We equip mine and tunnel sites, and one customer moves pumps, pipe and steel sets by hand winch where rubber tyres bog down. We need a tracked flatbed carrier that we can lower into the workings and connect to the site's own supply.

1. Payload 6 t, spread over the deck on timbers. The deck is flat, without sides or cab, and at least 4.0 by 2.0 m.
2. At most 5.0 m long and 2.8 m wide over everything, with the deck no higher than 900 mm. At least 120 mm clear between the tracks on a hard floor.
3. Empty mass at most 5 t, the limit of the shaft hoist. It needs four points for a four-leg sling and four for lashing it down.
4. The floor is wet broken rock and mud. Mean ground pressure stays below 80 kPa laden. Laden, it climbs 1 in 5 ramps and turns on the spot. It reaches at least 2 km/h on the level, both ways.
5. The supply is 660 V three-phase through a trailing cable with a 63 A coupler. The feeder allows 22 kW of motor power in all. The workings are free of gas but wet, so switchgear must be IP65.
6. The driver walks alongside, up to 1.5 m away. Letting go of the controls must stop the carrier and hold it on the ramp. We want one emergency stop on the machine and one at the driver's hand.
7. Site fitters have hand tools and no laptop. They must be able to do the routine checks and change filters with the deck loaded.
8. We expect to take 60 a year, at no more than 65,000 euros each ex works.

**Design reasoning**

## What 11 tonnes asks of the tracks

I size the running gear for 6 t of payload on a machine at its 5 t limit, so 11 t or 108 kN. My own mass estimate is 4.4 t, oil included.

- **Ramp:** 1 in 5 takes 21 kN, and rolling resistance at a tenth of the weight about 11 kN. On two sprockets of 251 mm pitch radius that is 32 / 2 × 0.251 = 4.0 kN m each.
- **Spot turn:** the six rollers on each side stand on average 561 mm from the middle of the track. At the 10.4 t I expect, a friction of 0.7 and a gauge of 1.6 m, each sprocket needs (0.7 × 102 × 0.561 / 1.6 + 5.1) × 0.251 = 7.6 kN m, with 5.1 kN for rolling; at a friction of 0.6 it is 6.7. At 11 t and 0.7 it is 8.0. This sets the peak torque.
- **Ground pressure:** nineteen links of 125 mm lie flat, so 2,375 mm a side. Shoes 350 mm wide give 108 / (2 × 2.375 × 0.35) = 65 kPa.

## Deck, drive and control

| Choice | Alternative | Why it loses |
|---|---|---|
| Deck over the tracks | Low deck between them | Only 1,600 − 350 = 1,250 mm is free there; 2,000 is asked |
| One motor, one pump, two hydraulic travel drives | An electric motor and reducer on each track | 11 kW at 13 rpm gives 8.1 kN m, which is enough, but it needs two 660 V inverters. They cost more and can't be mended with hand tools |
| Hydraulic pilot levers on a hose | Radio control | Needs a receiver, solenoids and batteries |

The price limit and the fitters point the same way: a constant-speed motor, a direct-on-line starter and no controller board.

The shoes reach about 620 mm above the ground over the sprocket. The deck frame starts at 669 mm and the plate's top lies at 775 mm.

## Torque from 22 kW

The pump delivers 45 cm³ × 1,470 rpm = 66 L/min and is limited to 20 kW. Each travel drive has a two-speed 45 cm³ motor and two planetary stages of (1 + 85/11)(1 + 85/17) − 1 = 51.4. It gives 4.8 kN m rated and 7.6 kN m peak. The ramp lies within the rating; the turn uses all of the peak at 10.4 t and exceeds it at 11 t.

In the high range the sprocket turns at 25 rpm. One turn moves 12.5 links, so the speed is 25 × 12.5 × 0.125 × 60 = 2.3 km/h.

The sprocket has 25 teeth at half the chain's pitch. The number is odd, so the bushes change gaps each turn and wear spreads over all of them.

## Keeping the chain tight

Peak chain pull is 7.6 / 0.251 = 30 kN. In reverse both runs pull on the idler, so it sees 60 kN. One spring for that load would be about 180 mm across, but only 140 mm is free between the roller flanges and the frame's top. Two nests of two springs therefore lie side by side, 112 mm across. With a shear modulus of 79 GPa they give about 59 kN as fitted and 74 kN after 30 mm of recoil. A grease cylinder adds 63 mm of adjustment.

## The overhung sprocket

With the idler at its stop and full pull, the sprocket is drawn forward with about 105 kN, 125 mm outside the middle of the drive plate. The plate is 40 mm thick and 263 mm high at its root. Alone it would see 105,000 × 125 / 70,100 + 10 = 197 MPa. Two gussets on its outer face deepen the joint and bring the root to about 130 MPa. The highest stress is then just beyond their tips, where the bare plate is 303 mm high: 105,000 × 125 / 80,800 + 9 = 171 MPa.

## Frames that can be welded inside

A track frame is a bent L, forming top and outer wall, closed by a separate 15 mm inner wall. Rails and roller saddles are welded in while both lie open. The saddles stand on the rollers' collars, so the roller bolts carry none of the machine's weight.

Two box cross beams join the frames, and four posts carry the deck. Its two bearers are 100 × 100 × 8 tube. With the payload spread evenly, the rear overhang puts 5.9 kN m on each: 5.9 × 10⁶ / 78,600 = 75 MPa.

Slung, so stiff a frame can hang on two of the four legs. Each of the two eyes then lifts 21.6 kN, 613 mm out from the bearer, and the outer member beside it sees 13.2 kN m. The bare 100 × 60 × 5 tube would reach 13.2 × 10⁶ / 37,200 = 355 MPa, with yield at 355. Two ribs of 80 × 20 mm on its flanks bring the root to 13.2 × 10⁶ / 71,300 = 185 MPa. Beyond their ends, 313 mm from the eye, the bare tube sees 182; legs at 45° add about 20. If a post took the whole moment alone, each bolt would pull 61 kN on its cap, 20 mm from the weld. The caps are therefore 15 mm thick: 61,000 × 20 / 4,125 = 296 MPa, where 12 mm would give 462. At 45°, two rings hold 2 × 3.2 × 0.707 = 4.5 t, barely the machine's mass. At 60° they hold 2 × 3.2 × 0.866 = 5.5 t, so the sling must be at least that steep.

## Materials and processes at 60 a year

| Pieces | Material | Process | What it asks of the shape |
|---|---|---|---|
| Track beams | S235, 10 mm | Laser, one bend | Constant section |
| Inner walls, gussets, ribs, feet | S355 | Laser | Flat |
| Drive plates | S355, 40 mm | Flame cut, milled seat | Bore opened by milling |
| Cross beams, posts, deck frame | S355 tube | Sawn, drilled | Square ends, vent holes |
| Deck panels | S235, 6 mm | Punched, embossed | Five sheets, two pairs welded |
| Idlers, sprockets | 42CrMo4 | Sand cast, milled, hardened | Draft of 2° |
| Bottom rollers with their shafts, idler shafts | C45 | Turned, hardened, ground | Wheel reliefs on the shafts |
| Shoes, 6,480 a year | 42CrMo4 | Drop forged, hardened | Draft of 5° |
| Recoil springs | Spring steel | Coiled, preset | Closed, ground ends |
| Tank | S235, mostly 4 mm | Laser, bent, welded | Pads for threads |

Chain, travel drives, motor, pump, valves, cooler, starter, seals, lifting rings and the control's strap are bought.

## Oil, hoses and cable

The tank holds 136 L. Its return filter, gauge and two cleaning covers sit in the front wall, reached between the front posts with the deck loaded. Four hoses run to each drive. They pass a split acetal clamp on the rear cross beam, with the pump lines and two cables.

The pilot hoses run in one bundle. Two spare turns of about 1 m each let the driver step away. The trailing cable is shackled to an eye under the rear rail, so its coupler takes no pull.

## Assembly and service

1. Weld the track frames. Weld the sills under the cross beams, join the frames to these, then add the posts.
2. Bolt on drives and sprockets; slide spring pack and idler in from the front.
3. Fit the oil-filled rollers from below; wrap and close the chains; bolt on the shoes.
4. Lower in tank, motor with pump, valve and cooler.
5. Bolt on the deck frame, then the electrics and panels.

The panels unbolt, and the cross member over the motor lifts out of two cradles. Track tension is set with a grease gun behind a two-bolt cover.

## Check against the brief

| Target | Verdict |
|---|---|
| 6 t spread on timbers | Met: bearers at 75 MPa, about 90 with the deck's own weight, with yield at 355 |
| Deck 4.0 × 2.0 m | Met, 4.5 × 2.2 m, while the driver carries the control. Set down, it, its strap and its spare hose take a patch near the front right |
| 5.0 m long, 2.8 m wide | Met: 4.5 m, and 2.46 m with the lifting rings swung out |
| Deck below 900 mm | Met: 781 mm over the bolt heads |
| 120 mm clear | Met: 134 mm under the travel motors' guards |
| Mass below 5 t | Met by estimate, 4.4 t; to be weighed |
| Lifting and lashing | Met: four 3.2 t eyes and four 4 t rings. Hung on two of the four sling legs at 60° or steeper, the rings hold 5.5 t, the deck's ribbed outer members stay below 210 MPa and the post caps below 300, with yield at 355 |
| 80 kPa | Met: 65 kPa at 11 t |
| 1 in 5 ramp | Met: 4.0 of 4.8 kN m |
| Spot turn, laden | Not shown: up to 7.6 of 7.6 kN m at 10.4 t, and 8.0 at 11 t. It needs travel drives with more peak torque, then a test |
| 2 km/h | 2.3 km/h at the drives' 25 rpm; to be tested laden |
| 660 V, 22 kW, IP65 | Met: 660 V and 22 kW; starter, coupler and stop stations are all specified to IP65 |
| Driver 1.5 m away | Reach met on the right-hand side, where the hose leaves the deck: 2 m of spare hose. The control weighs about 12 kg, too much to hold up while both hands steer, so it hangs from a shoulder strap, screwed on above its centre of mass |
| Stop and hold on release | Levers centre and spring-applied brakes close; holding to be tested. Each sprocket must hold 21 / 2 × 0.251 = 2.6 kN m on the ramp, and the drives' maker has yet to state the brake's torque |
| Two emergency stops | Met: one under the deck's right edge at the rear, one on the control |
| Service with hand tools, deck loaded | Met; the pressure filter's bowls unscrew downward under the rear overhang |
| 65,000 euros | Not costed; prices of bought units and shop hours must be added up before release. One motor, no inverter, bought chain and drives, and sawn tube serve it |

Weak spots still open:

- Rough dry rock may stall a laden spot turn. Stronger drives also mean working out the recoil springs and drive plates again.
- At full pull in reverse the idler may give by a few millimetres. If the chain then jumps teeth on trial, the springs need more preload.
- The outer springs reach about 620 MPa in shear at their stop, so they are preset: coiled longer, then pressed shut until they keep their 615 mm. The spring maker must confirm the stress for this wire.
- With adjustment and recoil used up, the idler clears the first roller by only 3 mm. The frame's tolerances must be summed against that; a longer tension rod would stop the idler sooner.

design.py (build123d, millimetres) builds the pieces and their assembly, and ends with product, the parts list, where each made piece names the folder of its shop programs. Its other words: bodies: what moves as one, the first standing still; joins: how the copies of a body hold; joints: a tree, each at 0 in the pose drawn; stops: copies that meet at the end of a range; couples: gears, screws, belts and cables; rolls: how it runs on the floor; springs: their two ends; cables: drawn only; order: each copy with the way it comes from, and how far; show: about six seconds of the product at work; along: threaded on before the wire is fixed; carries: the load of its use; yearly: how many are made in a year; spec: the ratings, loads, sizes and flows of such a product; drives: what moves each axis; tools: tool points with their payload. Part 1 of 5:

FILE: design.py
"""Tracked flatbed carrier: electro-hydraulic, two steel tracks, worked by a portable two-lever pilot control.
The front (idler end) is -x, the left side is -y."""
import functools
import math

from build123d import *


SIDES = (-1, 1)  # left, right
GAUGE = 1600
CLEAR = {6: 6.6, 8: 9, 10: 11, 12: 13.5, 16: 17.5, 20: 22, 24: 25}  # clearance holes
PLAY, PRESS, SEAL_PRESS, VENT = 0.04, 0.08, 0.2, 8  # of a shaft in its bore; of a cap or a face seal; of a lip seal's rubber rim; hole that vents and drains a welded tube
NUT_HOLE, NUT_SINK, NUT_THREAD = 13, 16, 10  # countersunk rivet nuts M10 give the tubes' walls a full thread
RELIEF, RELIEF_D = 6, 19.6  # behind an M24 thread
HEXAGON = {6: (10, 4, 5.2), 8: (13, 5.3, 6.8), 10: (16, 6.4, 8.4), 12: (18, 7.5, 10.8), 16: (24, 10, 14.8), 20: (30, 12.5, 18), 24: (36, 15, 21.5)}  # ISO 4017 and 4032: flats, head, nut

# Chain and shoes: u runs along a link from its pin, v outward
PITCH = 125
PIN_D, BUSH_D, BOSS_D = 24, 38, 44
MASTER_OUT, SPLIT_AT, SPLIT_HOLE = 92, 83, 6.3  # the master pin's ends and their split pins, from the chain's middle
LINK_RAIL, LINK_SEAT, LINK_END_R = 38, 32, 29  # pin to rail, pin to shoe, round end
LINK_INNER, LINK_OUTER = (28, 50), (52, 74)  # from the chain's middle: bush end, pin end
LINK_JOG, LINK_MID_W = 35, 30
WINDOW_L, WINDOW_H = 52, 32
SHOE_HOLES = [(48, 55), (48, -55), (76, 47), (76, -47)]  # u, across
SHOE_W, SHOE_T, SHOE_TIP = 350, 8, 60  # width, plate, pin to the ribs' tips
SHOE_TAIL, SHOE_RIB, SHOE_RIB_FOOT, SHOE_RIB_TOP = -18, 21, 17, 9
SHOE_LIP, SHOE_LIP_TIP = 95, 115
SHOE_DRAFT, SHOE_HOLE, TRACK_NUT = 5, 12.5, (19, 10)
PIN_Z = SHOE_TIP
TOP_PIN_Z = 550
GROUND_LINKS, SPAN_LINKS, SPROCKET_LINKS, IDLER_LINKS = 20, 10, 7, 5
SAG_REAR, SAG_FRONT = 8, 20

# Sprocket: the teeth stand at half the chain's pitch
SPROCKET_X, SPROCKET_Z = 1285, 312
TEETH = 25
PITCH_R = PITCH / 2 / math.sin(2 * math.pi / TEETH)
FIRST_BUSH = -104  # angle of the first bush on the sprocket
TIP_R, GAP_R, RIM_R, TOOTH_W, WEB_T = 254, 26, 204, 36, 20
ROOT_PLAY = 0.05  # the bushes seat in the roots of the gaps
SPROCKET_PCD, DRIVE_BOLTS = 364, 12
CAST_DRAFT, WEB_FILLET = 2, 2
HOLD_HOLE, SPROCKET_HOLD, IDLER_HOLD = 6.6, (218, 5), (140, 6, 30)  # holes that screw the castings to the mill's plate (radius, count, angle)

# Travel drive: z runs outward from the track's middle
HUB_PLAY = 0.5  # of the hub in the sprocket
HUB_D, HUB_FLANGE_D, HUB_FLANGE_T, HUB_END, COVER_T = 320, 396, 30, 175, 20
CASING_FLANGE_D, CASING_FACE, CASING_FLANGE_T, CASING_PILOT, CASING_PCD = 330, -105, 30, 250, 290
CASING_BACK, PORT_BLOCK = -190, -300
COVER_PCD, COVER_SUNK, VALVE_COVER_PCD, VALVE_COVER_T, DRIVE_PIN_D, DRIVE_PIN_L, DRIVE_PIN_PCD = 286, 9, 164, 40, 14, 12, 92
SPINDLE_D, HUB_BEARING_OD, HUB_BEARING_W, HUB_BEARING_AT = 150, 200, 24, (-45, -5)
MODULE, RING_TEETH, SUN_TEETH = 3, 85, (11, 17)
STAGE_AT, STAGE_W, PLANET_PIN = (135, 54), (34, 60), (36, 45)  # first and second stage
RATIO = (1 + RING_TEETH / SUN_TEETH[0]) * (1 + RING_TEETH / SUN_TEETH[1]) - 1
ORBIT = [MODULE * (RING_TEETH + sun) / 4 for sun in SUN_TEETH]

# Rollers and idlers turn on flanged bushes in an oil bath, between floating face seals; collars on the shaft take the side thrust
JOURNAL_D, BUSH_OD, BUSH_L, BUSH_FLANGE_D, BUSH_FLANGE_T = 50, 55, 35, 68, 2.5
HUB_PRESS, BUSH_PLAY, END_PLAY = 0.05, 0.12, 0.2  # of bushes and collars; pressed in, a bush closes by 0.04 and keeps 0.08 of play; at each thrust face
SEAL_BORE, SEAL_D, SEAL_SEAT, SEAL_W, SEAL_GAP = 71, 84, 90, 9, 2  # each ring lies in a seat SEAL_W deep; hub and collar stand SEAL_GAP apart
COLLAR_D, COLLAR_BORE, WHEEL_RELIEF, WHEEL_RELIEF_D = 100, 45, 3, 44.5  # the grinding wheel runs out in a relief at the shaft's shoulders
PLUG_D, PLUG_PITCH, PLUG_L, PLUG_THREAD, OIL_HOLE = 12, 1.5, 10, 14, 5  # the oil is filled through the shaft, DIN 906 M12x1.5
THRUST_SUNK = SEAL_W - BUSH_FLANGE_T - END_PLAY  # from a hub's end to its collar's thrust face

# Idler and tensioner
IDLER_Z, IDLER_R, IDLER_W = 308, 192, 124
IDLER_FLANGE_R, IDLER_FLANGE_W, IDLER_RIM_R, IDLER_WEB = 207, 46, 162, 22
IDLER_HOLES, IDLER_HOLE_D, IDLER_HOLE_R = 6, 52, 120
IDLER_HUB_D, IDLER_HUB_L, OIL_ROOM_D, OIL_ROOM_L, IDLER_SHAFT_END = 112, 116, 68, 30, 40
BLOCK_W, BLOCK_H, BLOCK_NOSE, BLOCK_TAIL, BLOCK_AT, BLOCK_CHAMFER = 40, 100, 40, 215, 98, 6  # the chamfers clear the rails' seams
YOKE_W, YOKE_H, YOKE_T, BLOCK_THREAD = 232, 90, 50, 34
ROD_D, ROD_L, ROD_THREAD, ROD_SPIGOT = 50, 380, 24, 38
CYLINDER_D, CYLINDER_L, BORE_L, ROOM_D, ROOM_L, CYLINDER_THREAD = 95, 290, 200, 42, 228, 29  # the grease room lies behind the bore
GREASE_AT, GREASE_D, GREASE_PITCH, GREASE_THREAD, GREASE_DEEP, GREASE_WAY = 218, 14, 1.5, 16, 20, 6  # the valve's port, M14x1.5
PACK_AT, PACK_T, PACK_H, PACK_SCREWS = 58, 25, 116, 68  # two nests of springs lie side by side between two plates, clear of the rollers' flanges
SEAT_D, SEAT_T = 66, 15  # carries the inner spring and centres the outer one
SPRING_OD, SPRING_WIRE, SPRING_COILS, SPRING_FREE, SPRING_L, RECOIL = 112, 22, 16, 615, 500, 30
INNER_OD, INNER_WIRE, INNER_COILS, INNER_FREE = 64, 12, 29, 600
TIE_D, TIE_SCREWED, TIE_THREAD = 36, 24, 60
BULKHEAD_T, BULKHEAD_H, BULKHEAD_HOLE = 30, 140, 50  # the tie rods' nuts pass through it
INNER_SPRING_L = SPRING_L - 2 * SEAT_T
TIE_BODY = INNER_SPRING_L - RECOIL

# Rollers
ROLLERS, ROLLER_FIRST, ROLLER_STEP = 6, -985, 374
ROLLER_D, ROLLER_L, ROLLER_FLANGE_D, ROLLER_FLANGE_W = 130, 140, 158, 44  # the flange runs between the links, 5 clear of their bushes
ROLLER_ROOM_D, ROLLER_ROOM_L = 66, 52  # holds the oil
ROLLER_THREAD, ROLLER_HOLE, SHIM, COLLAR_SHORT = 39, 22, 1, 0.3  # the shim is picked to suit the welded walls; the bolts clamp the shaft, not its collars
ROLLER_WASHER = (21, 37, 0, 3)
SADDLE_W, SADDLE_T, SADDLE_PLAY = 130, 15, 0.5  # the frame stands on the collars through welded saddles, so that the bolts carry no shear
ROLLER_Z = PIN_Z + LINK_RAIL + ROLLER_D / 2
ROLLER_XS = [ROLLER_FIRST + k * ROLLER_STEP for k in range(ROLLERS)]
TOP_ROLLER_X, TOP_ROLLER_D, TOP_ROLLER_L, TOP_CAP_D = -12, 94, 140, 80
TOP_ROLLER_Z = TOP_PIN_Z - LINK_RAIL - TOP_ROLLER_D / 2
BEARING_D, BEARING_OD, BEARING_W, TOP_BEARING_AT = 25, 52, 15, (-55, 30)  # 6205
TOP_POST_AT, TOP_POST_T, STUB_HOLE, STUB_THREAD = -80, 25, 24.2, 22

# Track frame
BEAM_NOSE, BEAM_TAIL, BEAM_LOW, BEAM_TOP = -1422, 990, 136, 392
BEAM_W, BEAM_T, BEAM_R, INNER_T = 260, 10, 12, 15
BEAM_IN = BEAM_W - 2 * BEAM_T
INNER_FACE = -BEAM_IN / 2 - INNER_T
NOSE_R, NOSE_CHAMFER, SLOT_W, SLOT_END, SLOT_R = 40, 50, 136, -1020, 25
DOUBLER_T, DOUBLER_LEG, DOUBLER_BACK = 10, 100, 120  # lies under the top, round the end of the idler's slot
RIB_X, RIB_L, RIB_T, RIB_OUT, RIB_END, RIB_FLAT, RIB_ZS = -1162, 400, 20, 32, 14, 120, (228, 358)
GUARD_X, GUARD_L, GUARD_H, GUARD_R = -1245, 182, 66, 40
HATCH_X, HATCH_Z, HATCH_D, HATCH_T, HATCH_BOLTS, HATCH_HOLE = -602, 292, 156, 3, 136, 100
STEP_X, STEP_TOP, STEP_L, STEP_OUT, STEP_H, STEP_T, STEP_R, STEP_TEETH, STEP_TOOTH = 551, 364, 232, 70, 52, 6, 8, 10, (20, 9)
LASH_X, LASH_Z, LASH_BAR, LASH_W, LASH_L, LASH_OUT = 835, 326, 16, 68, 100, 22
TAIL_T, TAIL_W, TAIL_TOP = 30, 276, 415
TAIL_LAND = 30  # the tail plate is so much wider on the inner side, where it takes the fillets of wall and drive plate
GUIDE_FROM, GUIDE_L, GUIDE, GUIDE_PLAY = -1380, 400, 22, 1  # square bars: short ones under the top, and rails on the walls, on which blocks and spring plates slide
GUIDE_LOW = IDLER_Z - BLOCK_H / 2 - GUIDE_PLAY - GUIDE
DRIVE_PLATE_T, DRIVE_PLATE_R = 40, 190
GUSSET_L, GUSSET_W, GUSSET_T, GUSSET_ZS = 80, 75, 15, (165, 385)
HOOD_R, HOOD_T, HOOD_L = 172, 6, 170  # guard round the travel motor

# Centre frame: front and rear cross beams
CROSS_XS, CROSS_WS = (-965, 850), (200, 150)
CROSS_LOW, CROSS_H, CROSS_WALL = 200, 160, 8
BRACE_T, BRACE_CHAMFER = 25, 8  # ties a track frame's walls together under the guide rails, in line with the front cross beam's rear wall
BRACE_X = CROSS_XS[0] + (CROSS_WS[0] - CROSS_WALL) / 2
POST_W, CAP_T, FOOT_T, CAP_W, CAP_BOLTS = 100, 15, 20, 200, (100, 152)
SILL_YS, SILL_W, SILL_T = (-420, -140, 140, 420), 80, 30
SILL_FROM, SILL_TO = CROSS_XS[0] - CROSS_WS[0] / 2, CROSS_XS[1] + CROSS_WS[1] / 2
BELLY_L, BELLY_W, BELLY_T, BELLY_BOLTS = 990, 1240, 6, 880
BELLY_XS = (SILL_FROM + BELLY_L / 2, SILL_TO - BELLY_L / 2)
CLAMP_Y, CLAMP_PITCH, CLAMP_H, CLAMP_T, CLAMP_END = -100, 34, 30, 20, 12  # the hose clamp on the rear cross beam
CLAMPED = {"motor": 22, "pump": 26, "left drain": 14, "right drain": 14, "P": 26, "left A": 25, "left B": 25, "left speed": 14, "right speed": 14, "right A": 25, "right B": 25, "pilot feed": 14}  # diameters, from the left
CLAMP_YS = {name: CLAMP_Y + (k + k // 4 + 1) * CLAMP_PITCH for k, name in enumerate(CLAMPED)}
CLAMPED["stop lead"], CLAMP_YS["stop lead"] = 7, CLAMP_Y + 15
CLAMP_BOLT_YS = [CLAMP_Y + 5 * k * CLAMP_PITCH for k in range(4)]
CLAMP_HOLE, CLAMP_SLEEVE, CLAMP_WASHER = 12.5, (8.4, 12), (8.4, 16, 0, 1.6)  # the bolts tighten on steel sleeves
CLAMP_Z = CROSS_LOW + CROSS_H + CLAMP_H
EARTH_XS, EARTH_Y = (1080, 1680), 600  # earth screws under the right bearer and on the rear cross beam, their seats left bare

# Deck
DECK_L, DECK_W, DECK_Z, PANEL_T = 4500, 2200, 775, 6
RAIL_W, RAIL_H, RAIL_WALL = 60, 100, 5  # hollow section
RAIL_HOLES, RAIL_HOLE_D, RAIL_HOLE_STEP = 5, 60, 790
BEARER_Y, BEARER_W, BEARER_WALL = 480, 100, 8
SEAMS, SEAM_BOLT, SEAM_GAP, MIDDLE_ROW, PLAIN_ROWS = (-1050, 820), 14, 2, -110, (-1650, -570, 350, 1540)
PLAIN_MEMBERS = (-1850, -1450, -570, 1300, 1760)
LIFT_OUT_X, LIFT_OUT_PLAY, CRADLE_T, CRADLE_RIM = 350, 2, 15, 22  # the member over the motor lifts out of two cradles
TREAD_PITCH, TREAD_ROW, TREAD_L, TREAD_W, TREAD_H, TREAD_EDGE, TREAD_BOLT = 44, 72, 34, 7.5, 1.5, 30, 38
JOINTS = (-95, 1555)  # butt welds, since a sheet is 1270 wide at most
EYE_XS, EYE_TURN, EYE_OUT, EYE_BAR, EYE_W, EYE_L = (-1045, 875), (12, -8), 35, 18, 78, 76
EYE_BOSS_D, EYE_HOLE, EYE_THREAD = 39.9, 40, 24
EYE_RIB = (300, 80, 20)  # on both flanks of the outer members beside the eyes, since the carrier can hang on two of them
EYE_FLANGE_D, EYE_FLANGE_T, EYE_GROOVE = 64, 8, 4  # a fillet of 5 round the flange and a groove weld at the inner end; either holds four times the ring's rating
ANCHOR_W, ANCHOR_DROP, ANCHOR_T, ANCHOR_HOLE = 44, 45, 15, 22  # the trailing cable's stocking is shackled to this eye, midway between the tracks, and its slack end goes on to the coupler
BUNDLE_D, CLIP_XS, CLIP_W, CLIP_T, CLIP_LINER, CLIP_REACH = 35, (-190, -400), 20, 1, 2, 28  # the pilot hoses' clips under the right bearer and the right rail
CLIP_STEP = 160  # two more hold them over the track, on a cross member's front flank
DECK_LOW = DECK_Z - PANEL_T - RAIL_H
RAIL_Z, RAIL_Y, END_X = DECK_LOW + RAIL_H / 2, (DECK_W - RAIL_W) / 2, (DECK_L - RAIL_W) / 2
POST_H = DECK_LOW - FOOT_T - CAP_T - CROSS_LOW - CROSS_H
FULL_ROWS = [-END_X, *[x + d for x in SEAMS for d in (-SEAM_BOLT, SEAM_BOLT)], MIDDLE_ROW, END_X]
DECK_BOLTS = [(x, y) for x in sorted([*FULL_ROWS, *PLAIN_ROWS]) for y in (-RAIL_Y, -BEARER_Y, 0, BEARER_Y, RAIL_Y) if y or x in FULL_ROWS]

# Power pack
MOTOR_X, MOTOR_Y, MOTOR_H, MOTOR_L, MOTOR_FINS = 75, -280, 180, 540, (52, 397)  # IEC 180L: flange face, place across, shaft height
MOTOR_FLANGE_D, MOTOR_PCD, MOTOR_SPIGOT, MOTOR_SHAFT, MOTOR_FEET = 350, 300, 250, (48, 110), (121, 400)  # IEC FF300
MOTOR_Z, MOTOR_FOOT_T = CROSS_LOW + MOTOR_H, 18
FOOT_XS, FOOT_SPAN = [MOTOR_X + d for d in MOTOR_FEET], SILL_YS[1] - SILL_YS[0]
BELL_L = 230
PUMP_SPIGOT, PUMP_BOLTS, PUMP_L = 101.6, 146, 250  # SAE J744 B flange
PUMP_SHAFT, PUMP_SHAFT_L, PUMP_KEY = 25.4, 46, 6.35  # SAE J744 25-1 (B-B) keyed shaft
INLET_AT, INLET_BOLTS, INLET_FLANGE, INLET_DROP, INLET_REACH = (-210, 0, -56), (30.2, 58.7), (68, 79, 14), 102, 75  # SAE J518 1 1/4 port under the pump, and its elbow
TANK_X, TANK_L, TANK_W, TANK_H, TANK_T, TANK_LID_T = -665, 300, 1180, 418, 4, 8  # 136 L, filled with 107
TANK_LUG = (40, 60)
TANK_BOLT_XS = [TANK_X + s * (TANK_L + TANK_LUG[0]) / 2 for s in SIDES]
TANK_TOP = CROSS_LOW + TANK_H + TANK_LID_T
SUCTION_Y, SUCTION_Z, SUCTION_L, PIPE_D, PIPE_PITCH, PIPE_BORE, PIPE_THREAD = -535, 385, 78, 41.91, 2.309, 30, 22  # G1 1/4
NIPPLE_L, FERRULE_D, FERRULE_L, SUCTION_HOSE = 120, 52, 77, 44
DIP_D, DIP_WALL, DIP_R, DIP_LEGS, DIP_ANGLE = 35, 2, 70, (70, 270), 13  # draws from the middle of the floor, so that it stays under oil on a slope
STRAINER_D, STRAINER_L = 88, 140
BAFFLE_Y, BAFFLE_H, BAFFLE_NOTCH = 32, 280, 30  # a weir between return and suction
CLEAN_YS, CLEAN_Z, CLEAN_HOLE, CLEAN_D, CLEAN_PCD, CLEAN_BOLTS, CLEAN_T = (-290, 135), 290, 190, 250, 220, 6, 10  # a cleaning cover on each side of the baffle
PAD_T = 15  # covers and filter bolt to welded pads, whose threads the wall closes
DRAIN_X, DRAIN_D, DRAIN_BOSS_D, DRAIN_BOSS_L, DRAIN_RING = BELLY_XS[0], 22, 40, 16, (22.2, 27, 1.5)  # M22x1.5, over the belly plate's hole
RETURN_AT, RETURN_HOLE, RETURN_BOLTS = (342, 250), 90, 126  # in the front wall: filter, fill coupling, gauge and covers are reached between the front posts, with the deck loaded
FILLER_AT, FILLER_HOLE, FILLER_BOLTS = (-100, -290), 52, 76  # the breather on the lid
GAUGE_AT, GAUGE_BOLTS = (-75, 330), 127  # level gauge
VALVE_Y, COOLER_X, COOLER_BOLTS = 280, -180, 430  # the cooler stands on the right sill, and blows out over the track frame
COOLER_BOLT_XS = [COOLER_X + s * COOLER_BOLTS / 2 for s in SIDES]
FILTER_X, FILTER_STEP, FILTER_D, FILTER_DROP = 1645, 72, 66, (205, 225)
STARTER_X, STARTER_Y, STARTER = 1820, -305, (120, 450, 235)
STARTER_BOLTS, HANGER_BOLTS, DOOR_DROP = 156, 60, 14  # the door swings under the heads of the bolts
COUPLER_X, COUPLER_Y, COUPLER_Z, COUPLER_D = 1928, -975, 655, 68
STOP_X, STOP_Y, BRACKET, BRACKET_BOLTS = PLAIN_MEMBERS[-1], 1000, (130, 100, 10), 100

# Pilot control, set down on the deck
CONTROL_X, CONTROL_Y, CONTROL_GAP = -788, 336, 142
CHEEK_W, CHEEK_FOOT, CHEEK_H, CHEEK_STEP, CHEEK_T = 252, 196, 252, 108, 4
CHEEK_WINDOW, CHEEK_WINDOW_Z = (134, 168), 127
BAR, BAR_THREAD = 16, 16
BARS = [*[(s * x, z) for x, z in ((83, 20), (114, 125), (114, 218)) for s in SIDES], (-103, 238)]
CONTROL_STOP_Z = 222  # the driver's emergency stop, on the back cheek
COWL_T, COWL_R, COWL_TOP, COWL_LOW, COWL_HOLE, PILOT_BOLTS = 3, 3, 250, 112, (126, 82), (146, 70)
LEVER_STEP, LEVER_PIVOT, LEVER_TOP, LEVER_SWING = 66, 276, 488, 20
SELECTOR_AT, SELECTOR_ANGLE = (86, 221), 19
SPINDLE_SQUARE, HANDLE_AT, HANDLE_T = 8, 14, 5
STRAP_L, STRAP_W, STRAP_T, STRAP_LUG, STRAP_ANGLE = 320, 40, 2.5, 2, 39  # the shoulder strap, laid down forward onto the deck


def polar(r, angle, centre=(0, 0)):
    return centre[0] + r * math.cos(math.radians(angle)), centre[1] + r * math.sin(math.radians(angle))


def span(start, z, sag):
    """The pins of a free span of the upper run, forward from start to the height z."""
    pins = [start]
    for k in range(SPAN_LINKS):
        rise = (z - start[1]) / SPAN_LINKS + 8 * sag / SPAN_LINKS**2 * (k - (SPAN_LINKS - 1) / 2)
        pins.append((pins[-1][0] - math.sqrt(PITCH**2 - rise**2), pins[-1][1] + rise))
    return pins[1:]


def chain_path():
    """The pins of the closed chain, clockwise from the left side, and the place to which the grease has pushed the idler."""
    wrap = [polar(PITCH_R, FIRST_BUSH + k * 720 / TEETH, (SPROCKET_X, SPROCKET_Z)) for k in range(SPROCKET_LINKS + 1)]
    first = wrap[0][0] - math.sqrt(PITCH**2 - (wrap[0][1] - PIN_Z) ** 2)
    ground = [(first - k * PITCH, PIN_Z) for k in range(GROUND_LINKS)]
    rear = span(wrap[-1], TOP_PIN_Z, SAG_REAR)
    crest = (rear[-1][0] - PITCH, TOP_PIN_Z)
    r = math.hypot(IDLER_R + LINK_RAIL, PITCH / 2)
    step, x = 2 * math.degrees(math.asin(PITCH / 2 / r)), ground[-1][0] - PITCH / 2
    for _ in range(60):
        dx, dz = ground[-1][0] - x, PIN_Z - IDLER_Z
        away = math.hypot(dx, dz)
        start = math.degrees(math.atan2(dz, dx) - math.acos((away**2 + r**2 - PITCH**2) / (2 * away * r)))
        nose = [polar(r, start - k * step, (x, IDLER_Z)) for k in range(IDLER_LINKS + 1)]
        front = span(crest, nose[-1][1], SAG_FRONT)
        x += (front[-1][0] - nose[-1][0]) / 2
    return [*ground, *nose, *front[-2::-1], crest, *rear[::-1], *wrap[::-1]], x


PINS, IDLER_X = chain_path()
LINK_WAYS = [Vector(b[0] - a[0], 0, b[1] - a[1]).normalized() for a, b in zip(PINS, PINS[1:] + PINS[:1])]
LINKS = [Plane((x, 0, z), way, (0, -1, 0)).location for (x, z), way in zip(PINS, LINK_WAYS)]
YOKE_X = IDLER_X + BLOCK_TAIL
CYLINDER_X = HATCH_X - GREASE_AT  # the grease valve stands behind the round cover
SPRING_X = CYLINDER_X + CYLINDER_L + PACK_T
BULKHEAD_X = SPRING_X + SPRING_L + PACK_T
ADJUST = CYLINDER_X + BORE_L - YOKE_X - YOKE_T - ROD_L
UP, DOWN = (Align.CENTER, Align.CENTER, Align.MIN), (Align.CENTER, Align.CENTER, Align.MAX)
ALONG_X, ALONG_Y = (0, 90, 0), (90, 0, 0)


def tan(angle):
    return math.tan(math.radians(angle))


def outline(points):
    """A closed sketch through points; a point with a third number has its corner rounded so."""
    with BuildSketch() as sketch:
        with BuildLine():
            Polyline(*[p[:2] for p in points], close=True)
        make_face()
        for x, y, r in (p for p in points if len(p) > 2):
            fillet(sketch.vertices().sort_by_distance((x, y, 0))[0], r)
    return sketch.sketch


def turned(points):
    """The body of revolution about z of a half section (r, z)."""
    section = outline(points)
    with BuildPart() as body:
        with BuildSketch(Plane.XZ):
            add(section)
        revolve(axis=Axis.Z)
    return body.part


def ring(bore, outside, low, high):
    return turned([(bore / 2, low), (outside / 2, low), (outside / 2, high), (bore / 2, high)])


def both_ends(half):
    """A section that is alike on both sides of z = 0, from its upper half."""
    return [*half, *[(p[0], -p[1], *p[2:]) for p in half[::-1] if p[1]]]


def plate(shape, thickness, holes=()):
    """A flat piece about z = 0, with round holes (x, y, d)."""
    with BuildPart() as piece:
        with BuildSketch():
            add(shape)
            for x, y, d in holes:
                with Locations((x, y)):
                    Circle(d / 2, mode=Mode.SUBTRACT)
        extrude(amount=thickness / 2, both=True)
    return piece.part


def rounded(w, h, r):
    return outline([(-w / 2, -h / 2, r), (w / 2, -h / 2, r), (w / 2, h / 2, r), (-w / 2, h / 2, r)])


def grid(dx, dy, d):
    return [(i * dx / 2, j * dy / 2, d) for i in SIDES for j in SIDES]


def angle_section(w, h, t, r, length, side):
    """A bent L along x; its web, w wide, lies under z = 0 and its leg reaches down to -h on that side."""
    edge = side * w / 2
    section = outline([(edge, -h), (edge, 0, r + t), (-edge, 0), (-edge, -t), (edge - side * t, -t, r), (edge - side * t, -h)])
    with BuildPart() as bent:
        with BuildSketch(Plane.YZ):
            add(section)
        extrude(amount=length / 2, both=True)
    return bent.part


def channel(w, h, t, r, length):
    """A bent U along x, w wide; its web lies under z = 0 and its legs reach down to -h."""
    section = outline([(-w / 2, -h), (-w / 2, 0, r + t), (w / 2, 0, r + t), (w / 2, -h), (w / 2 - t, -h), (w / 2 - t, -t, r), (t - w / 2, -t, r), (t - w / 2, -h)])
    with BuildPart() as bent:
        with BuildSketch(Plane.YZ):
            add(section)
        extrude(amount=length / 2, both=True)
    return bent.part


def hollow_section(w, h, wall, length, top=(), bottom=(), across=()):
    """A rectangular tube along x, with holes (x, y, d) in its top or bottom wall and (x, d) across both sides; those for rivet nuts are countersunk."""
    with BuildPart() as tube:
        with BuildSketch(Plane.YZ):
            RectangleRounded(w, h, 1.5 * wall)
            RectangleRounded(w - 2 * wall, h - 2 * wall, 0.5 * wall, mode=Mode.SUBTRACT)
        extrude(amount=length / 2, both=True)
        for z, holes in ((h / 2, top), (-h / 2, bottom)):
            for d in {hole[2] for hole in holes}:
                with Locations(*[Plane((x, y, z), z_dir=(0, 0, z)) for x, y, size in holes if size == d]):
                    if d == NUT_HOLE:
                        CounterSinkHole(d / 2, NUT_SINK / 2, 1.5 * wall, 90)
                    else:
                        Hole(d / 2, 1.5 * wall)
        for x, d in across:
            with Locations((x, 0, 0)):
                Cylinder(d / 2, 2 * w, rotation=ALONG_Y, mode=Mode.SUBTRACT)
    return tube.part


# ---------------------------------------------------------------- standard parts
def hexagon(flats, height):
    corner = flats / math.sqrt(3)
    drop = (corner - flats / 2) * 0.8
    crown = turned([(0, 0), (corner + 1, 0), (corner + 1, height - drop - 0.8), (flats / 2 - 0.1, height), (0, height)])
    with BuildPart() as head:
        with BuildSketch():
            RegularPolygon(flats / 2, 6, major_radius=False)
        extrude(amount=height)
        add(crown, mode=Mode.INTERSECT)
    return head.part


@functools.cache
def make_bolt(d, length):
    head = hexagon(*HEXAGON[d][:2])
    with BuildPart() as bolt:
        Cylinder(d / 2, length, align=DOWN)
        add(head)
    return bolt.part


@functools.cache
def make_nut(d):
    blank = hexagon(HEXAGON[d][0], HEXAGON[d][2])
    with BuildPart() as nut:
        add(blank)
        Hole(d / 2)
    return nut.part


@functools.cache
def make_socket_screw(d, length, head_d, head_h, key, crown=0.5):
    with BuildPart() as screw:
        if head_h:
            Cylinder(head_d / 2, head_h, align=UP)
            fillet(screw.edges().sort_by(Axis.Z)[-1], crown)
        Cylinder(d / 2, length, align=DOWN)
        with BuildSketch(Plane.XY.offset(head_h)):
            RegularPolygon(key / 2, 6, major_radius=False)
        extrude(amount=-0.55 * (head_h or d), mode=Mode.SUBTRACT)
    return screw.part


def make_track_nut():
    """Square: the end of the link's window keeps it from turning."""
    with BuildPart() as nut:
        Box(TRACK_NUT[0], *TRACK_NUT, align=UP)
        Hole(6)
    return nut.part


def make_bush():
    """Its flange's thrust face lies on z = 0."""
    r, seat = JOURNAL_D / 2, (BUSH_OD + HUB_PRESS) / 2
    return turned([(r + 0.5, 0), (BUSH_FLANGE_D / 2, 0), (BUSH_FLANGE_D / 2, BUSH_FLANGE_T), (seat, BUSH_FLANGE_T), (seat, BUSH_L - 1.5), (seat - 0.6, BUSH_L), (r, BUSH_L), (r, 0.5)])


def make_floating_seal():
    """One of a pair: a lapped iron ring on a rubber ring, which seats on z = 0 and presses it against its fellow."""
    bore, seat, face = SEAL_BORE / 2, (SEAL_SEAT + PRESS) / 2, SEAL_W + SEAL_GAP / 2
    return turned([(bore, 1), (bore + 3, 1), (bore + 3, 0), (seat, 0, 2), (seat, SEAL_W - 2, 2), (SEAL_D / 2, SEAL_W - 2), (SEAL_D / 2, face), (bore, face)])


def make_oil_plug():
    """The thread's taper is left off."""
    return make_socket_screw(PLUG_D, PLUG_L, 0, 0, 6)


# Split pin ISO 1234, 6.3 x 40, opened
SPLIT_D = 5.8  # diameter over both legs
SPLIT_L = 40  # length from the eye's foot to the end of the short leg
SPLIT_C = 11.5  # width of the eye
SPLIT_B = 12.6  # height of the eye
SPLIT_A = 4  # the long leg beyond the short one
SPLIT_PIN = 24  # diameter of the pin or bolt that it goes through
SPLIT_OPEN = 60  # angle by which each leg is bent


def make_split_pin():
    gap = 0.01 * SPLIT_D  # half the play between the legs
    r = (SPLIT_C - SPLIT_D) / 2 + gap  # inside of the eye
    h = SPLIT_B - SPLIT_C / 2  # its centre
    r_foot = (h * h + gap * gap - r * r) / (2 * (r - gap))
    x, z = (r_foot + gap) * r / (r_foot + r), r_foot * h / (r_foot + r)
    with BuildPart() as pin:
        for side, length in ((1, SPLIT_L + SPLIT_A), (-1, SPLIT_L)):
            with BuildSketch() as section:  # half-round wire, the flat inside
                Circle(SPLIT_D / 2)
                with Locations((side * (gap - SPLIT_D), 0)):
                    Rectangle(2 * SPLIT_D, 2 * SPLIT_D, mode=Mode.SUBTRACT)
            bend, turn = SPLIT_D, math.radians(SPLIT_OPEN)
            x_bent, z_bent = side * (gap + bend - bend * math.cos(turn)), -SPLIT_PIN - bend * math.sin(turn)
            tail = length - SPLIT_PIN - bend * turn
            with BuildLine(Plane.XZ) as leg:
                Line((side * gap, 0), (side * gap, -SPLIT_PIN))
                TangentArc((side * gap, -SPLIT_PIN), (x_bent, z_bent), tangent=(0, -1))
                Line((x_bent, z_bent), (x_bent + side * tail * math.sin(turn), z_bent - tail * math.cos(turn)))
            sweep(section.sketch, path=leg.line)
        with BuildLine(Plane.XZ) as eye_line:
            foot = TangentArc((-gap, 0), (-x, z), tangent=(0, 1))
            eye = TangentArc((-x, z), (x, z), tangent=foot % 1)
            TangentArc((x, z), (gap, 0), tangent=eye % 1)
        sweep(section.sketch, path=eye_line.line)
    return pin.part


CLIP_AXIS = BUNDLE_D / 2 + CLIP_LINER + CLIP_T


def make_hose_clip():
    """Rubber-lined P-clip: its legs lie on z = 0 about the screw, its loop toward +x."""
    with BuildPart() as clip:
        with BuildSketch(Plane.XZ):
            with Locations((CLIP_REACH, CLIP_AXIS)):
                Circle(CLIP_AXIS)
                Circle(BUNDLE_D / 2, mode=Mode.SUBTRACT)
            with Locations((-8, 0)):
                Rectangle(CLIP_REACH + 12, 2 * CLIP_T, align=(Align.MIN, Align.MIN))
        extrude(amount=CLIP_W / 2, both=True)
        Hole(CLEAR[6] / 2)
    return clip.part


def make_shaft_seal(bore, outside, w):
    """The lip faces the oil at +z."""
    r, big = bore / 2, (outside + SEAL_PRESS) / 2
    return turned([(r + 1.6, 0), (big, 0), (big, w), (big - 2.5, w), (big - 2.5, 2), (r + 2.5, 2), (r + 2.5, w - 0.5), (r + 1.5, w - 0.5), (r, 0.72 * w)])


def make_piston_seal():
    """The lip is drawn as free; the bore presses it in."""
    r = ROD_D / 2
    return turned([(r - 5, 0), (r - 0.3, 0), (r + 0.8, 6), (r, 7), (r - 1.2, 7), (r - 2.5, 4), (r - 3.5, 7), (r - 5, 7)])


def make_lock_nut():
    """M6, with a nylon insert."""
    insert = ring(6, 9.4, HEXAGON[6][2], 7)
    blank = make_nut(6)
    with BuildPart() as nut:
        add([blank, insert])
    return nut.part


def make_rivet_nut(wall):
    """Its top lies at z = 0; the collar that setting folds behind the wall is left off."""
    r, neck = NUT_HOLE / 2, wall + 3
    return turned([(5.5, 0), (NUT_SINK / 2, 0), (r, r - NUT_SINK / 2), (r, -neck - NUT_THREAD), (5, -neck - NUT_THREAD), (5, -neck), (5.5, -neck)])


GREASE_CORE = GREASE_D - GREASE_PITCH
GREASE_SEAT = GREASE_DEEP + (GREASE_CORE - GREASE_WAY) / 2 * tan(31)


def make_grease_valve():
    """Its cone shuts the port's passage; a turn back lets the grease out along its thread. The nipple in its head has a check ball."""
    r, seat = GREASE_D / 2, GREASE_WAY / 2
    body = turned([(0, -GREASE_SEAT - 1), (seat - 1, -GREASE_SEAT - 1), (seat + 2.5, 2.5 - GREASE_SEAT), (seat + 2.5, -GREASE_D), (r, -GREASE_D), (r, 20), (3, 20), (3, 36), (2.4, 38), (3.25, 40), (3.25, 41), (1.6, 43.5), (0, 43.5)])
    head = hexagon(19, 22)
    with BuildPart() as valve:
        add(body)
        with Locations((0, 0, 8)):
            add(head)
    return valve.part


def make_drain_plug():
    with BuildPart() as plug:
        Cylinder(DRAIN_D / 2, 14, align=DOWN)
        Cylinder(DRAIN_RING[1] / 2, 4, align=UP)
        with BuildSketch(Plane.XY.offset(4)):
            RegularPolygon(5, 6, major_radius=False)
        extrude(amount=-7.5, mode=Mode.SUBTRACT)
    return plug.part


EARTH_PALM, EARTH_MOUTH = 2, (23.5, 0, 3.75)


def make_earth_terminal():
    """The wire leaves along +x."""
    with BuildPart() as terminal:
        with BuildSketch(), Locations((4.5, 0)):
            SlotOverall(22, 13)
        extrude(amount=EARTH_PALM)
        with Locations(EARTH_MOUTH):
            Cylinder(3.7, 13, rotation=ALONG_X, align=DOWN)
            Cylinder(2.75, 11, rotation=ALONG_X, align=DOWN, mode=Mode.SUBTRACT)
        Hole(4.2)
    return terminal.part


# ---------------------------------------------------------------- tracks
def chain_pitch(master=False):
    """Two offset links, with the pin at u = 0 and the bush at u = PITCH; the master pin is longer, and drilled for a split pin at each end."""
    r, mid = LINK_END_R, PITCH / 2
    side = outline([(-r, -12, 12), (-14, -LINK_RAIL), (PITCH + 14, -LINK_RAIL), (PITCH + r, -12, 12), (PITCH + r - 3, 26, 20), (PITCH - 18, 27), (PITCH - 23, LINK_SEAT), (23, LINK_SEAT), (18, 27), (3 - r, 26, 20)])
    plan = outline([(-r - 1, LINK_OUTER[0]), (LINK_JOG, LINK_OUTER[0]), (LINK_JOG, LINK_OUTER[1] - LINK_MID_W), (PITCH - LINK_JOG, LINK_INNER[0]), (PITCH + r + 1, LINK_INNER[0]),
                    (PITCH + r + 1, LINK_INNER[1]), (PITCH - LINK_JOG, LINK_INNER[1]), (PITCH - LINK_JOG, LINK_INNER[0] + LINK_MID_W), (LINK_JOG, LINK_OUTER[1]), (-r - 1, LINK_OUTER[1])])
    window = outline([(mid - WINDOW_L / 2, -WINDOW_H / 2, 9), (mid + WINDOW_L / 2, -WINDOW_H / 2, 9), (mid + WINDOW_L / 2, WINDOW_H / 2), (mid - WINDOW_L / 2, WINDOW_H / 2)])
    with BuildPart() as unit:
        with BuildSketch():
            add(side)
            add(window, mode=Mode.SUBTRACT)
        extrude(amount=LINK_OUTER[1] + 1)
        with BuildSketch(Plane.XZ):
            add(plan)
        extrude(amount=LINK_RAIL + 1, both=True, mode=Mode.INTERSECT)
        with Locations((0, 0, LINK_OUTER[1])):
            Cylinder(BOSS_D / 2, 3, align=UP)
        mirror(about=Plane.XY)
        with Locations(*[(u, LINK_SEAT - 5, w) for u, w in SHOE_HOLES]):
            Cylinder(SHOE_HOLE / 2, WINDOW_H, rotation=ALONG_Y, mode=Mode.SUBTRACT)
        Cylinder(PIN_D / 2, 2 * LINK_OUTER[1] + 10)
        if master:
            Cylinder(PIN_D / 2, 2 * MASTER_OUT)
            with Locations(*[(0, 0, s * SPLIT_AT) for s in SIDES]):
                Cylinder(SPLIT_HOLE / 2, 2 * PIN_D, rotation=ALONG_X, mode=Mode.SUBTRACT)
        with Locations((PITCH, 0, 0)):
            Cylinder(BUSH_D / 2, 2 * LINK_INNER[0])
    return unit.part


def make_track_chain():
    unit, master = chain_pitch(), chain_pitch(master=True)
    with BuildPart() as chain:
        add([link * (master if link is LINKS[-1] else unit) for link in LINKS], clean=False)
    return chain.part


SHOE_BACK = LINK_SEAT + SHOE_T


def shoe_section():
    return outline([(SHOE_TAIL, LINK_SEAT), (SHOE_LIP, LINK_SEAT, 8), (SHOE_LIP_TIP, SHOE_TIP - 5), (SHOE_LIP_TIP - 1, SHOE_TIP, 2), (SHOE_LIP_TIP - 8, SHOE_TIP, 3), (SHOE_LIP - 5, SHOE_BACK, 4),
                    (SHOE_RIB + SHOE_RIB_FOOT / 2, SHOE_BACK, 5), (SHOE_RIB + SHOE_RIB_TOP / 2, SHOE_TIP, 3), (SHOE_RIB - SHOE_RIB_TOP / 2, SHOE_TIP, 3), (SHOE_RIB - SHOE_RIB_FOOT / 2, SHOE_BACK, 5), (SHOE_TAIL + 1.5, SHOE_BACK, 3)])


def shoe_forging():
    lean = (SHOE_TIP + 1 - LINK_SEAT) * tan(SHOE_DRAFT)
    section, ends = shoe_section(), outline([(LINK_SEAT, -SHOE_W / 2), (SHOE_TIP + 1, lean - SHOE_W / 2), (SHOE_TIP + 1, SHOE_W / 2 - lean), (LINK_SEAT, SHOE_W / 2)])
    with BuildPart() as forging:
        with BuildSketch():
            add(section)
        extrude(amount=SHOE_W / 2, both=True)
        with BuildSketch(Plane.YZ):
            add(ends)
        extrude(amount=PITCH, both=True, mode=Mode.INTERSECT)
    return forging.part


def make_track_shoe():
    forging = shoe_forging()
    with BuildPart() as shoe:
        add(forging)
        with Locations(*[(u, LINK_SEAT, w) for u, w in SHOE_HOLES]):
            Cylinder(SHOE_HOLE / 2, 3 * SHOE_T, rotation=ALONG_Y, mode=Mode.SUBTRACT)
    return shoe.part


def sprocket_casting(stock=0):
    """Rim and web, with stock on the web's faces and in its bore."""
    lean, half, web = TOOTH_W / 2 * tan(CAST_DRAFT), TOOTH_W / 2, WEB_T / 2 + stock
    bore = [(HUB_D / 2 - stock - lean, 0), (HUB_D / 2 - stock, web)] if stock else [(HUB_D / 2, 0), (HUB_D / 2, web - 1), (HUB_D / 2 + 1, web)]
    recess = [(RIM_R - 2 * stock, web, 4), (RIM_R - stock, half)] if stock else [(RIM_R, web, WEB_FILLET), (RIM_R, half)]
    disc = turned(both_ends([*bore, *recess, (TIP_R - lean, half), (TIP_R, 0)]))
    gap = turned(both_ends([(0, half), (GAP_R + lean, half), (GAP_R, 0)]))
    with BuildPart() as casting:
        add(disc)
        with PolarLocations(PITCH_R - BUSH_D / 2 + GAP_R - ROOT_PLAY, TEETH):
            add(gap, mode=Mode.SUBTRACT)
    return casting.part


def make_sprocket():
    casting = sprocket_casting()
    with BuildPart() as sprocket:
        add(casting)
        with PolarLocations(SPROCKET_PCD / 2, DRIVE_BOLTS):
            Hole(CLEAR[16] / 2)
        with PolarLocations(*SPROCKET_HOLD):
            Hole(HOLD_HOLE / 2)
    return sprocket.part


def idler_casting(stock=0):
    """Hub, web and rim, with stock on the treads, the flange and the hub's faces."""
    hub, tread, flange, lean = IDLER_HUB_L / 2 + stock, IDLER_W / 2, IDLER_FLANGE_W / 2 + stock, tan(CAST_DRAFT)
    rim = [(IDLER_R + stock * 1.5, flange, 3), (IDLER_FLANGE_R + stock - flange * lean, flange, 3)] if stock else [(IDLER_R, flange, WEB_FILLET), (IDLER_FLANGE_R - 2, flange), (IDLER_FLANGE_R, flange - 2)]
    body = turned(both_ends([(0, hub), (IDLER_HUB_D / 2, hub), (IDLER_HUB_D / 2 + 4, IDLER_WEB / 2, 10), (IDLER_RIM_R - 4, IDLER_WEB / 2, 10), (IDLER_RIM_R + 4, tread, 4), (IDLER_R + stock, tread), *rim, (IDLER_FLANGE_R + stock, 0)]))
    hole = turned(both_ends([(0, IDLER_WEB), (IDLER_HOLE_D / 2 + IDLER_WEB * lean, IDLER_WEB), (IDLER_HOLE_D / 2, 0)]))
    with BuildPart() as casting:
        add(body)
        with PolarLocations(IDLER_HOLE_R, IDLER_HOLES):
            add(hole, mode=Mode.SUBTRACT)
    return casting.part


def hub_bore(length):
    """From the inside out, the seats of a bush and a seal at a hub's upper end, each with a lead-in."""
    end, floor = length / 2, length / 2 - SEAL_W
    return [(BUSH_OD / 2, floor - 1), (BUSH_OD / 2 + 1, floor), (SEAL_SEAT / 2, floor), (SEAL_SEAT / 2, end - 1), (SEAL_SEAT / 2 + 1, end)]


def oil_room(d):
    """The cored chamber between the idler's bushes, from a bore of d."""
    return [(d / 2, (OIL_ROOM_L - d + BUSH_OD) / 2), (OIL_ROOM_D / 2, (OIL_ROOM_L - OIL_ROOM_D + BUSH_OD) / 2, 4)]


def make_idler():
    casting = idler_casting()
    bore = turned(both_ends([(0, IDLER_HUB_L / 2), *hub_bore(IDLER_HUB_L)[::-1], *oil_room(BUSH_OD)]))
    with BuildPart() as idler:
        add(casting)
        add(bore, mode=Mode.SUBTRACT)
        with PolarLocations(*IDLER_HOLD):
            Hole(HOLD_HOLE / 2)
    return idler.part


# Half sections (r, z) of the turned pieces; running fits take their play off the shaft
BLOCK_IN, BLOCK_OUT = BLOCK_AT - BLOCK_W / 2, BLOCK_AT + BLOCK_W / 2
JOURNAL_R, COLLAR_SEAT_R, IDLER_END_R = (JOURNAL_D - BUSH_PLAY) / 2, (COLLAR_BORE + HUB_PRESS) / 2, (IDLER_SHAFT_END - PLAY) / 2
IDLER_THRUST, ROLLER_THRUST = IDLER_HUB_L / 2 - THRUST_SUNK, ROLLER_L / 2 - THRUST_SUNK
IDLER_END, ROLLER_END = BLOCK_OUT - 1, (BEAM_IN - SHIM) / 2
SHOULDER = [(COLLAR_SEAT_R, WHEEL_RELIEF), (WHEEL_RELIEF_D / 2, WHEEL_RELIEF), (WHEEL_RELIEF_D / 2, 0), (JOURNAL_R - 0.5, 0), (JOURNAL_R, -2)]
IDLER_SHAFT = both_ends([(0, IDLER_END), (IDLER_END_R - 1, IDLER_END), (IDLER_END_R, IDLER_END - 1), (IDLER_END_R, BLOCK_IN), (COLLAR_SEAT_R - 0.5, BLOCK_IN), (COLLAR_SEAT_R, BLOCK_IN - 2),
                         *[(r, IDLER_THRUST + z) for r, z in SHOULDER]])
ROLLER_SHAFT = both_ends([(0, ROLLER_END), (COLLAR_SEAT_R - 0.5, ROLLER_END), (COLLAR_SEAT_R, ROLLER_END - 2), *[(r, ROLLER_THRUST + z) for r, z in SHOULDER]])
ROLLER_PORT = ROLLER_END - ROLLER_THREAD - 9  # the plug lies at the bottom of the outer bolt's hole
ROLLER_OUTSIDE = [(ROLLER_D / 2 - 2, ROLLER_L / 2), (ROLLER_D / 2, ROLLER_L / 2 - 2), (ROLLER_D / 2, ROLLER_FLANGE_W / 2), (ROLLER_FLANGE_D / 2, ROLLER_FLANGE_W / 2 - 4)]
ROLLER = both_ends([(ROLLER_ROOM_D / 2, ROLLER_ROOM_L / 2), (BUSH_OD / 2, ROLLER_ROOM_L / 2), *hub_bore(ROLLER_L), *ROLLER_OUTSIDE])
COLLAR_LIP, COLLAR_FLOOR = THRUST_SUNK + SEAL_GAP, THRUST_SUNK + SEAL_GAP + SEAL_W
IDLER_COLLAR_L, ROLLER_COLLAR_L = BLOCK_IN - IDLER_THRUST, ROLLER_END - COLLAR_SHORT - ROLLER_THRUST
TOP_END, TOP_SEAT_IN, TOP_SEAT_OUT = TOP_ROLLER_L / 2, TOP_BEARING_AT[0] + BEARING_W, TOP_BEARING_AT[1]
TOP_SEAT_R, STUB_R = BEARING_OD / 2 - 0.008, BEARING_D / 2 + 0.003  # M7 and k5
TOP_ROLLER = [(BEARING_OD / 2 + 1, -TOP_END), (TOP_ROLLER_D / 2 - 2, -TOP_END), (TOP_ROLLER_D / 2, 2 - TOP_END), (TOP_ROLLER_D / 2, TOP_END - 2), (TOP_ROLLER_D / 2 - 2, TOP_END), (BEARING_OD / 2 + 1, TOP_END),
              (TOP_SEAT_R, TOP_END - 1), (TOP_SEAT_R, TOP_SEAT_OUT), (23, TOP_SEAT_OUT), (23, TOP_SEAT_IN), (TOP_SEAT_R, TOP_SEAT_IN), (TOP_SEAT_R, 1 - TOP_END)]
STUB_BACK, STUB_END = TOP_POST_AT - TOP_POST_T - 28, TOP_SEAT_OUT + BEARING_W + 0.3  # the washer leaves the bearings end play
STUB = [(0, STUB_BACK), (10, STUB_BACK), (12, STUB_BACK + 2), (12, TOP_POST_AT), (17.5, TOP_POST_AT), (17.5, TOP_BEARING_AT[0] - 3), (16, TOP_BEARING_AT[0]), (STUB_R, TOP_BEARING_AT[0]), (STUB_R, STUB_END - 1), (BEARING_D / 2 - 1, STUB_END), (0, STUB_END)]
TOP_CAP = [(0, -8), (BEARING_OD / 2 - 0.5, -8), (TOP_SEAT_R + PRESS / 2, -6.5), (TOP_SEAT_R + PRESS / 2, 0), (TOP_CAP_D / 2, 0), (TOP_CAP_D / 2, 3), (TOP_CAP_D / 2 - 1, 4), (0, 4)]
ROD_GROOVE = (ROD_L - 20, ROD_L - 12)

ROD = [(0, -ROD_SPIGOT), (10, -ROD_SPIGOT), (12, 2 - ROD_SPIGOT), (12, -RELIEF), (RELIEF_D / 2, -RELIEF), (RELIEF_D / 2, 0), (ROD_D / 2 - PLAY, 0), (ROD_D / 2 - PLAY, ROD_GROOVE[0]),
       (ROD_D / 2 - 5, ROD_GROOVE[0]), (ROD_D / 2 - 5, ROD_GROOVE[1]), (ROD_D / 2 - PLAY, ROD_GROOVE[1]), (ROD_D / 2 - PLAY, ROD_L - 4), (ROD_D / 2 - 1.5, ROD_L), (0, ROD_L)]
CYLINDER = [(ROD_D / 2 + 1.5, 0), (CYLINDER_D / 2 - 2, 0), (CYLINDER_D / 2, 2), (CYLINDER_D / 2, CYLINDER_L - 2), (CYLINDER_D / 2 - 2, CYLINDER_L), (0, CYLINDER_L),
            (0, ROOM_L), (ROOM_D / 2, ROOM_L), (ROOM_D / 2, BORE_L), (ROD_D / 2, BORE_L), (ROD_D / 2, 4)]
TIE_FRONT, TIE_END = SEAT_T + TIE_SCREWED, TIE_BODY + RECOIL + SEAT_T + PACK_T + TIE_THREAD - 10
TIE_ROD = [(0, -TIE_FRONT), (10, -TIE_FRONT), (12, 2 - TIE_FRONT), (12, 0), (TIE_D / 2 - 1, 0), (TIE_D / 2, 1), (TIE_D / 2, TIE_BODY - 1), (TIE_D / 2 - 1, TIE_BODY), (12, TIE_BODY), (12, TIE_END - 2), (10, TIE_END), (0, TIE_END)]
SEAT = both_ends([(CLEAR[24] / 2, SEAT_T / 2 - 0.5), (CLEAR[24] / 2 + 0.5, SEAT_T / 2), (SEAT_D / 2 - 1, SEAT_T / 2), (SEAT_D / 2, SEAT_T / 2 - 1)])


def tapped_ends(blank, d, depth, *ends, point=118):
    """Blind tapped holes on the axis of a piece, at each end (z, way out); the tap drill goes 3 pitches further."""
    pitch = {8: 1.25, 10: 1.5, 20: 2.5}[d]
    core = (d - pitch) / 2
    holes = [turned([(0, z), (d / 2, z), (d / 2, z - way * depth), (core, z - way * depth), (core, z - way * (depth + 3 * pitch)), (0, z - way * (depth + 3 * pitch + core / tan(point / 2)))]) for z, way in ends]
    with BuildPart() as piece:
        add(blank)
        add(holes, mode=Mode.SUBTRACT)
    return piece.part


def oil_way(blank, port):
    """From the plug's port at z = port along the axis, and across into the oil room."""
    core = (PLUG_D - PLUG_PITCH) / 2
    way = turned([(0, port + 2), (PLUG_D / 2, port + 2), (PLUG_D / 2, port - PLUG_THREAD), (core, port - PLUG_THREAD), (core, -OIL_HOLE / 2 - 1), (0, -OIL_HOLE / 2 - 1 - core * tan(20))])
    with BuildPart() as shaft:
        add(blank)
        add(way, mode=Mode.SUBTRACT)
        Cylinder(OIL_HOLE / 2, 2 * JOURNAL_D, rotation=ALONG_X, mode=Mode.SUBTRACT)
    return shaft.part


def collar_section(length):
    """The thrust face lies on z = 0."""
    bore, nose, r = COLLAR_BORE / 2, BUSH_FLANGE_D / 2, COLLAR_D / 2
    return [(bore + 0.5, 0), (nose - 0.5, 0), (nose, 0.5), (nose, COLLAR_LIP), (r - 1, COLLAR_LIP), (r, COLLAR_LIP + 1), (r, length - 2), (r - 2, length), (bore + 0.5, length), (bore, length - 0.5), (bore, 0.5)]


def collar(length):
    nose, seat = BUSH_FLANGE_D / 2, SEAL_SEAT / 2
    blank, groove = turned(collar_section(length)), turned([(nose, COLLAR_LIP), (seat + 1, COLLAR_LIP), (seat, COLLAR_LIP + 1), (seat, COLLAR_FLOOR), (nose, COLLAR_FLOOR)])
    with BuildPart() as piece:
        add(blank)
        add(groove, mode=Mode.SUBTRACT)
    return piece.part


def make_idler_shaft():
    return oil_way(turned(IDLER_SHAFT), IDLER_END)


def make_idler_collar():
    return collar(IDLER_COLLAR_L)


def make_roller():
    return turned(ROLLER)


def make_roller_shaft():
    return oil_way(tapped_ends(turned(ROLLER_SHAFT), 20, ROLLER_THREAD, (ROLLER_END, 1), (-ROLLER_END, -1), point=140), ROLLER_PORT)


def make_roller_collar():
    return collar(ROLLER_COLLAR_L)


def make_roller_shim():
    with BuildPart() as shim:
        Cylinder(COLLAR_BORE / 2, SHIM)
        Hole(ROLLER_WASHER[0] / 2)
    return shim.part


def make_top_roller():
    return turned(TOP_ROLLER)


def make_top_roller_shaft():
    return tapped_ends(turned(STUB), 10, STUB_THREAD, (STUB_END, 1))


def make_top_roller_cap():
    return turned(TOP_CAP)


def make_tension_rod():
    return turned(ROD)


def make_grease_cylinder():
    core, way = GREASE_CORE / 2, GREASE_WAY / 2
    port = turned([(0, 1), (GREASE_D / 2, 1), (GREASE_D / 2, -GREASE_THREAD), (core, -GREASE_THREAD), (core, -GREASE_DEEP), (way, -GREASE_SEAT), (way, -CYLINDER_D / 2), (0, -CYLINDER_D / 2)])
    blank = turned(CYLINDER)
    with BuildPart() as cylinder:
        add(blank)
        with Locations((0, 0, CYLINDER_L)), GridLocations(0, PACK_SCREWS, 1, 2):
            Cylinder(6, CYLINDER_THREAD, align=DOWN, mode=Mode.SUBTRACT)
            Cylinder(5.1, CYLINDER_THREAD + 5, align=DOWN, mode=Mode.SUBTRACT)
        with Locations(Location((CYLINDER_D / 2, 0, GREASE_AT), ALONG_X)):
            add(port, mode=Mode.SUBTRACT)
    return cylinder.part


def make_tie_rod():
    return turned(TIE_ROD)


def make_spring_seat():
    return turned(SEAT)


def spring_plate(tie_hole, screw_hole):
    """Its ends slide on the guide rails, like the idler's blocks, and keep the cylinder from turning."""
    half = [(BLOCK_IN - 6, PACK_H / 2), (BLOCK_IN + 6, BLOCK_H / 2), (BLOCK_OUT - BLOCK_CHAMFER, BLOCK_H / 2), (BLOCK_OUT, BLOCK_H / 2 - BLOCK_CHAMFER)]
    shape = outline(both_ends([*[(-x, y) for x, y in half[::-1]], *half]))
    return plate(shape, PACK_T, [hole for s in SIDES for hole in ((s * PACK_AT, 0, tie_hole), (0, s * PACK_SCREWS / 2, screw_hole))])


def make_front_spring_plate():
    return spring_plate(24, CLEAR[12])


def make_rear_spring_plate():
    return spring_plate(CLEAR[24], 12)


def make_recoil_spring():
    return ring(SPRING_OD - 2 * SPRING_WIRE, SPRING_OD, 0, SPRING_L)


def make_inner_spring():
    return ring(INNER_OD - 2 * INNER_WIRE, INNER_OD, 0, INNER_SPRING_L)


def make_slide_block():
    with BuildPart() as block:
        with Locations(((BLOCK_TAIL - BLOCK_NOSE) / 2, 0, 0)):
            Box(BLOCK_TAIL + BLOCK_NOSE, BLOCK_H, BLOCK_W)
        chamfer(block.edges().filter_by(Axis.X), BLOCK_CHAMFER)
        Hole(IDLER_SHAFT_END / 2)
        chamfer(block.edges().filter_by(GeomType.CIRCLE), 0.5)
        with Locations(Location((-BLOCK_NOSE, 0, 0), ALONG_X)):
            Cylinder(6, BLOCK_NOSE, align=UP, mode=Mode.SUBTRACT)  # the set screw that locks the shaft
        with Locations(Location((BLOCK_TAIL, 0, 0), ALONG_X)):
            Cylinder(8, BLOCK_THREAD, align=DOWN, mode=Mode.SUBTRACT)
            Cylinder(7, BLOCK_THREAD + 6, align=DOWN, mode=Mode.SUBTRACT)
    return block.part


def make_yoke():
    with BuildPart() as yoke:
        Box(YOKE_W, YOKE_H, YOKE_T)
        Hole(ROD_THREAD / 2)
        with GridLocations(2 * BLOCK_AT, 0, 2, 1):
            Hole(CLEAR[16] / 2)
    return yoke.part


# ---------------------------------------------------------------- travel drive, bought complete; the gears are drawn as their pitch cylinders
HUB_BACK = -WEB_T / 2 - HUB_FLANGE_T
SPINDLE_END = 25


def bolt_circle(pcd, count=DRIVE_BOLTS, start=0):
    return [polar(pcd / 2, start + k * 360 / count) for k in range(count)]


def make_drive_casing():
    front = CASING_FACE + CASING_FLANGE_T
    body = turned([(62, CASING_BACK), (100, CASING_BACK), (100, -135), (CASING_PILOT / 2 - 2, -135), (CASING_PILOT / 2 - 0.05, -133), (CASING_PILOT / 2 - 0.05, CASING_FACE), (CASING_FLANGE_D / 2, CASING_FACE), (CASING_FLANGE_D / 2, front),
                   (135, front), (135, -56), (122, -56), (122, -70), (82, -70), (82, HUB_BEARING_AT[0]), (SPINDLE_D / 2, HUB_BEARING_AT[0]), (SPINDLE_D / 2, SPINDLE_END), (18, SPINDLE_END), (18, -9), (31, -9), (31, -25), (59, -25), (59, -115), (62, -115)])
    with BuildPart() as casing:
        add(body)
        with Locations(*[(x, y, CASING_FACE) for x, y in bolt_circle(CASING_PCD)]):
            Cylinder(8, CASING_FLANGE_T, align=UP, mode=Mode.SUBTRACT)
        with Locations(*[(x, y, CASING_BACK) for x, y in bolt_circle(VALVE_COVER_PCD, 4)]):
            Cylinder(6, 26, align=UP, mode=Mode.SUBTRACT)
        with Locations(*[(x, y, z) for z in (-25, SPINDLE_END - DRIVE_PIN_L) for x, y in bolt_circle(DRIVE_PIN_PCD, 3)]):
            Cylinder(DRIVE_PIN_D / 2, DRIVE_PIN_L, align=UP, mode=Mode.SUBTRACT)  # for the pins of the swash plate and the second carrier
    return casing.part
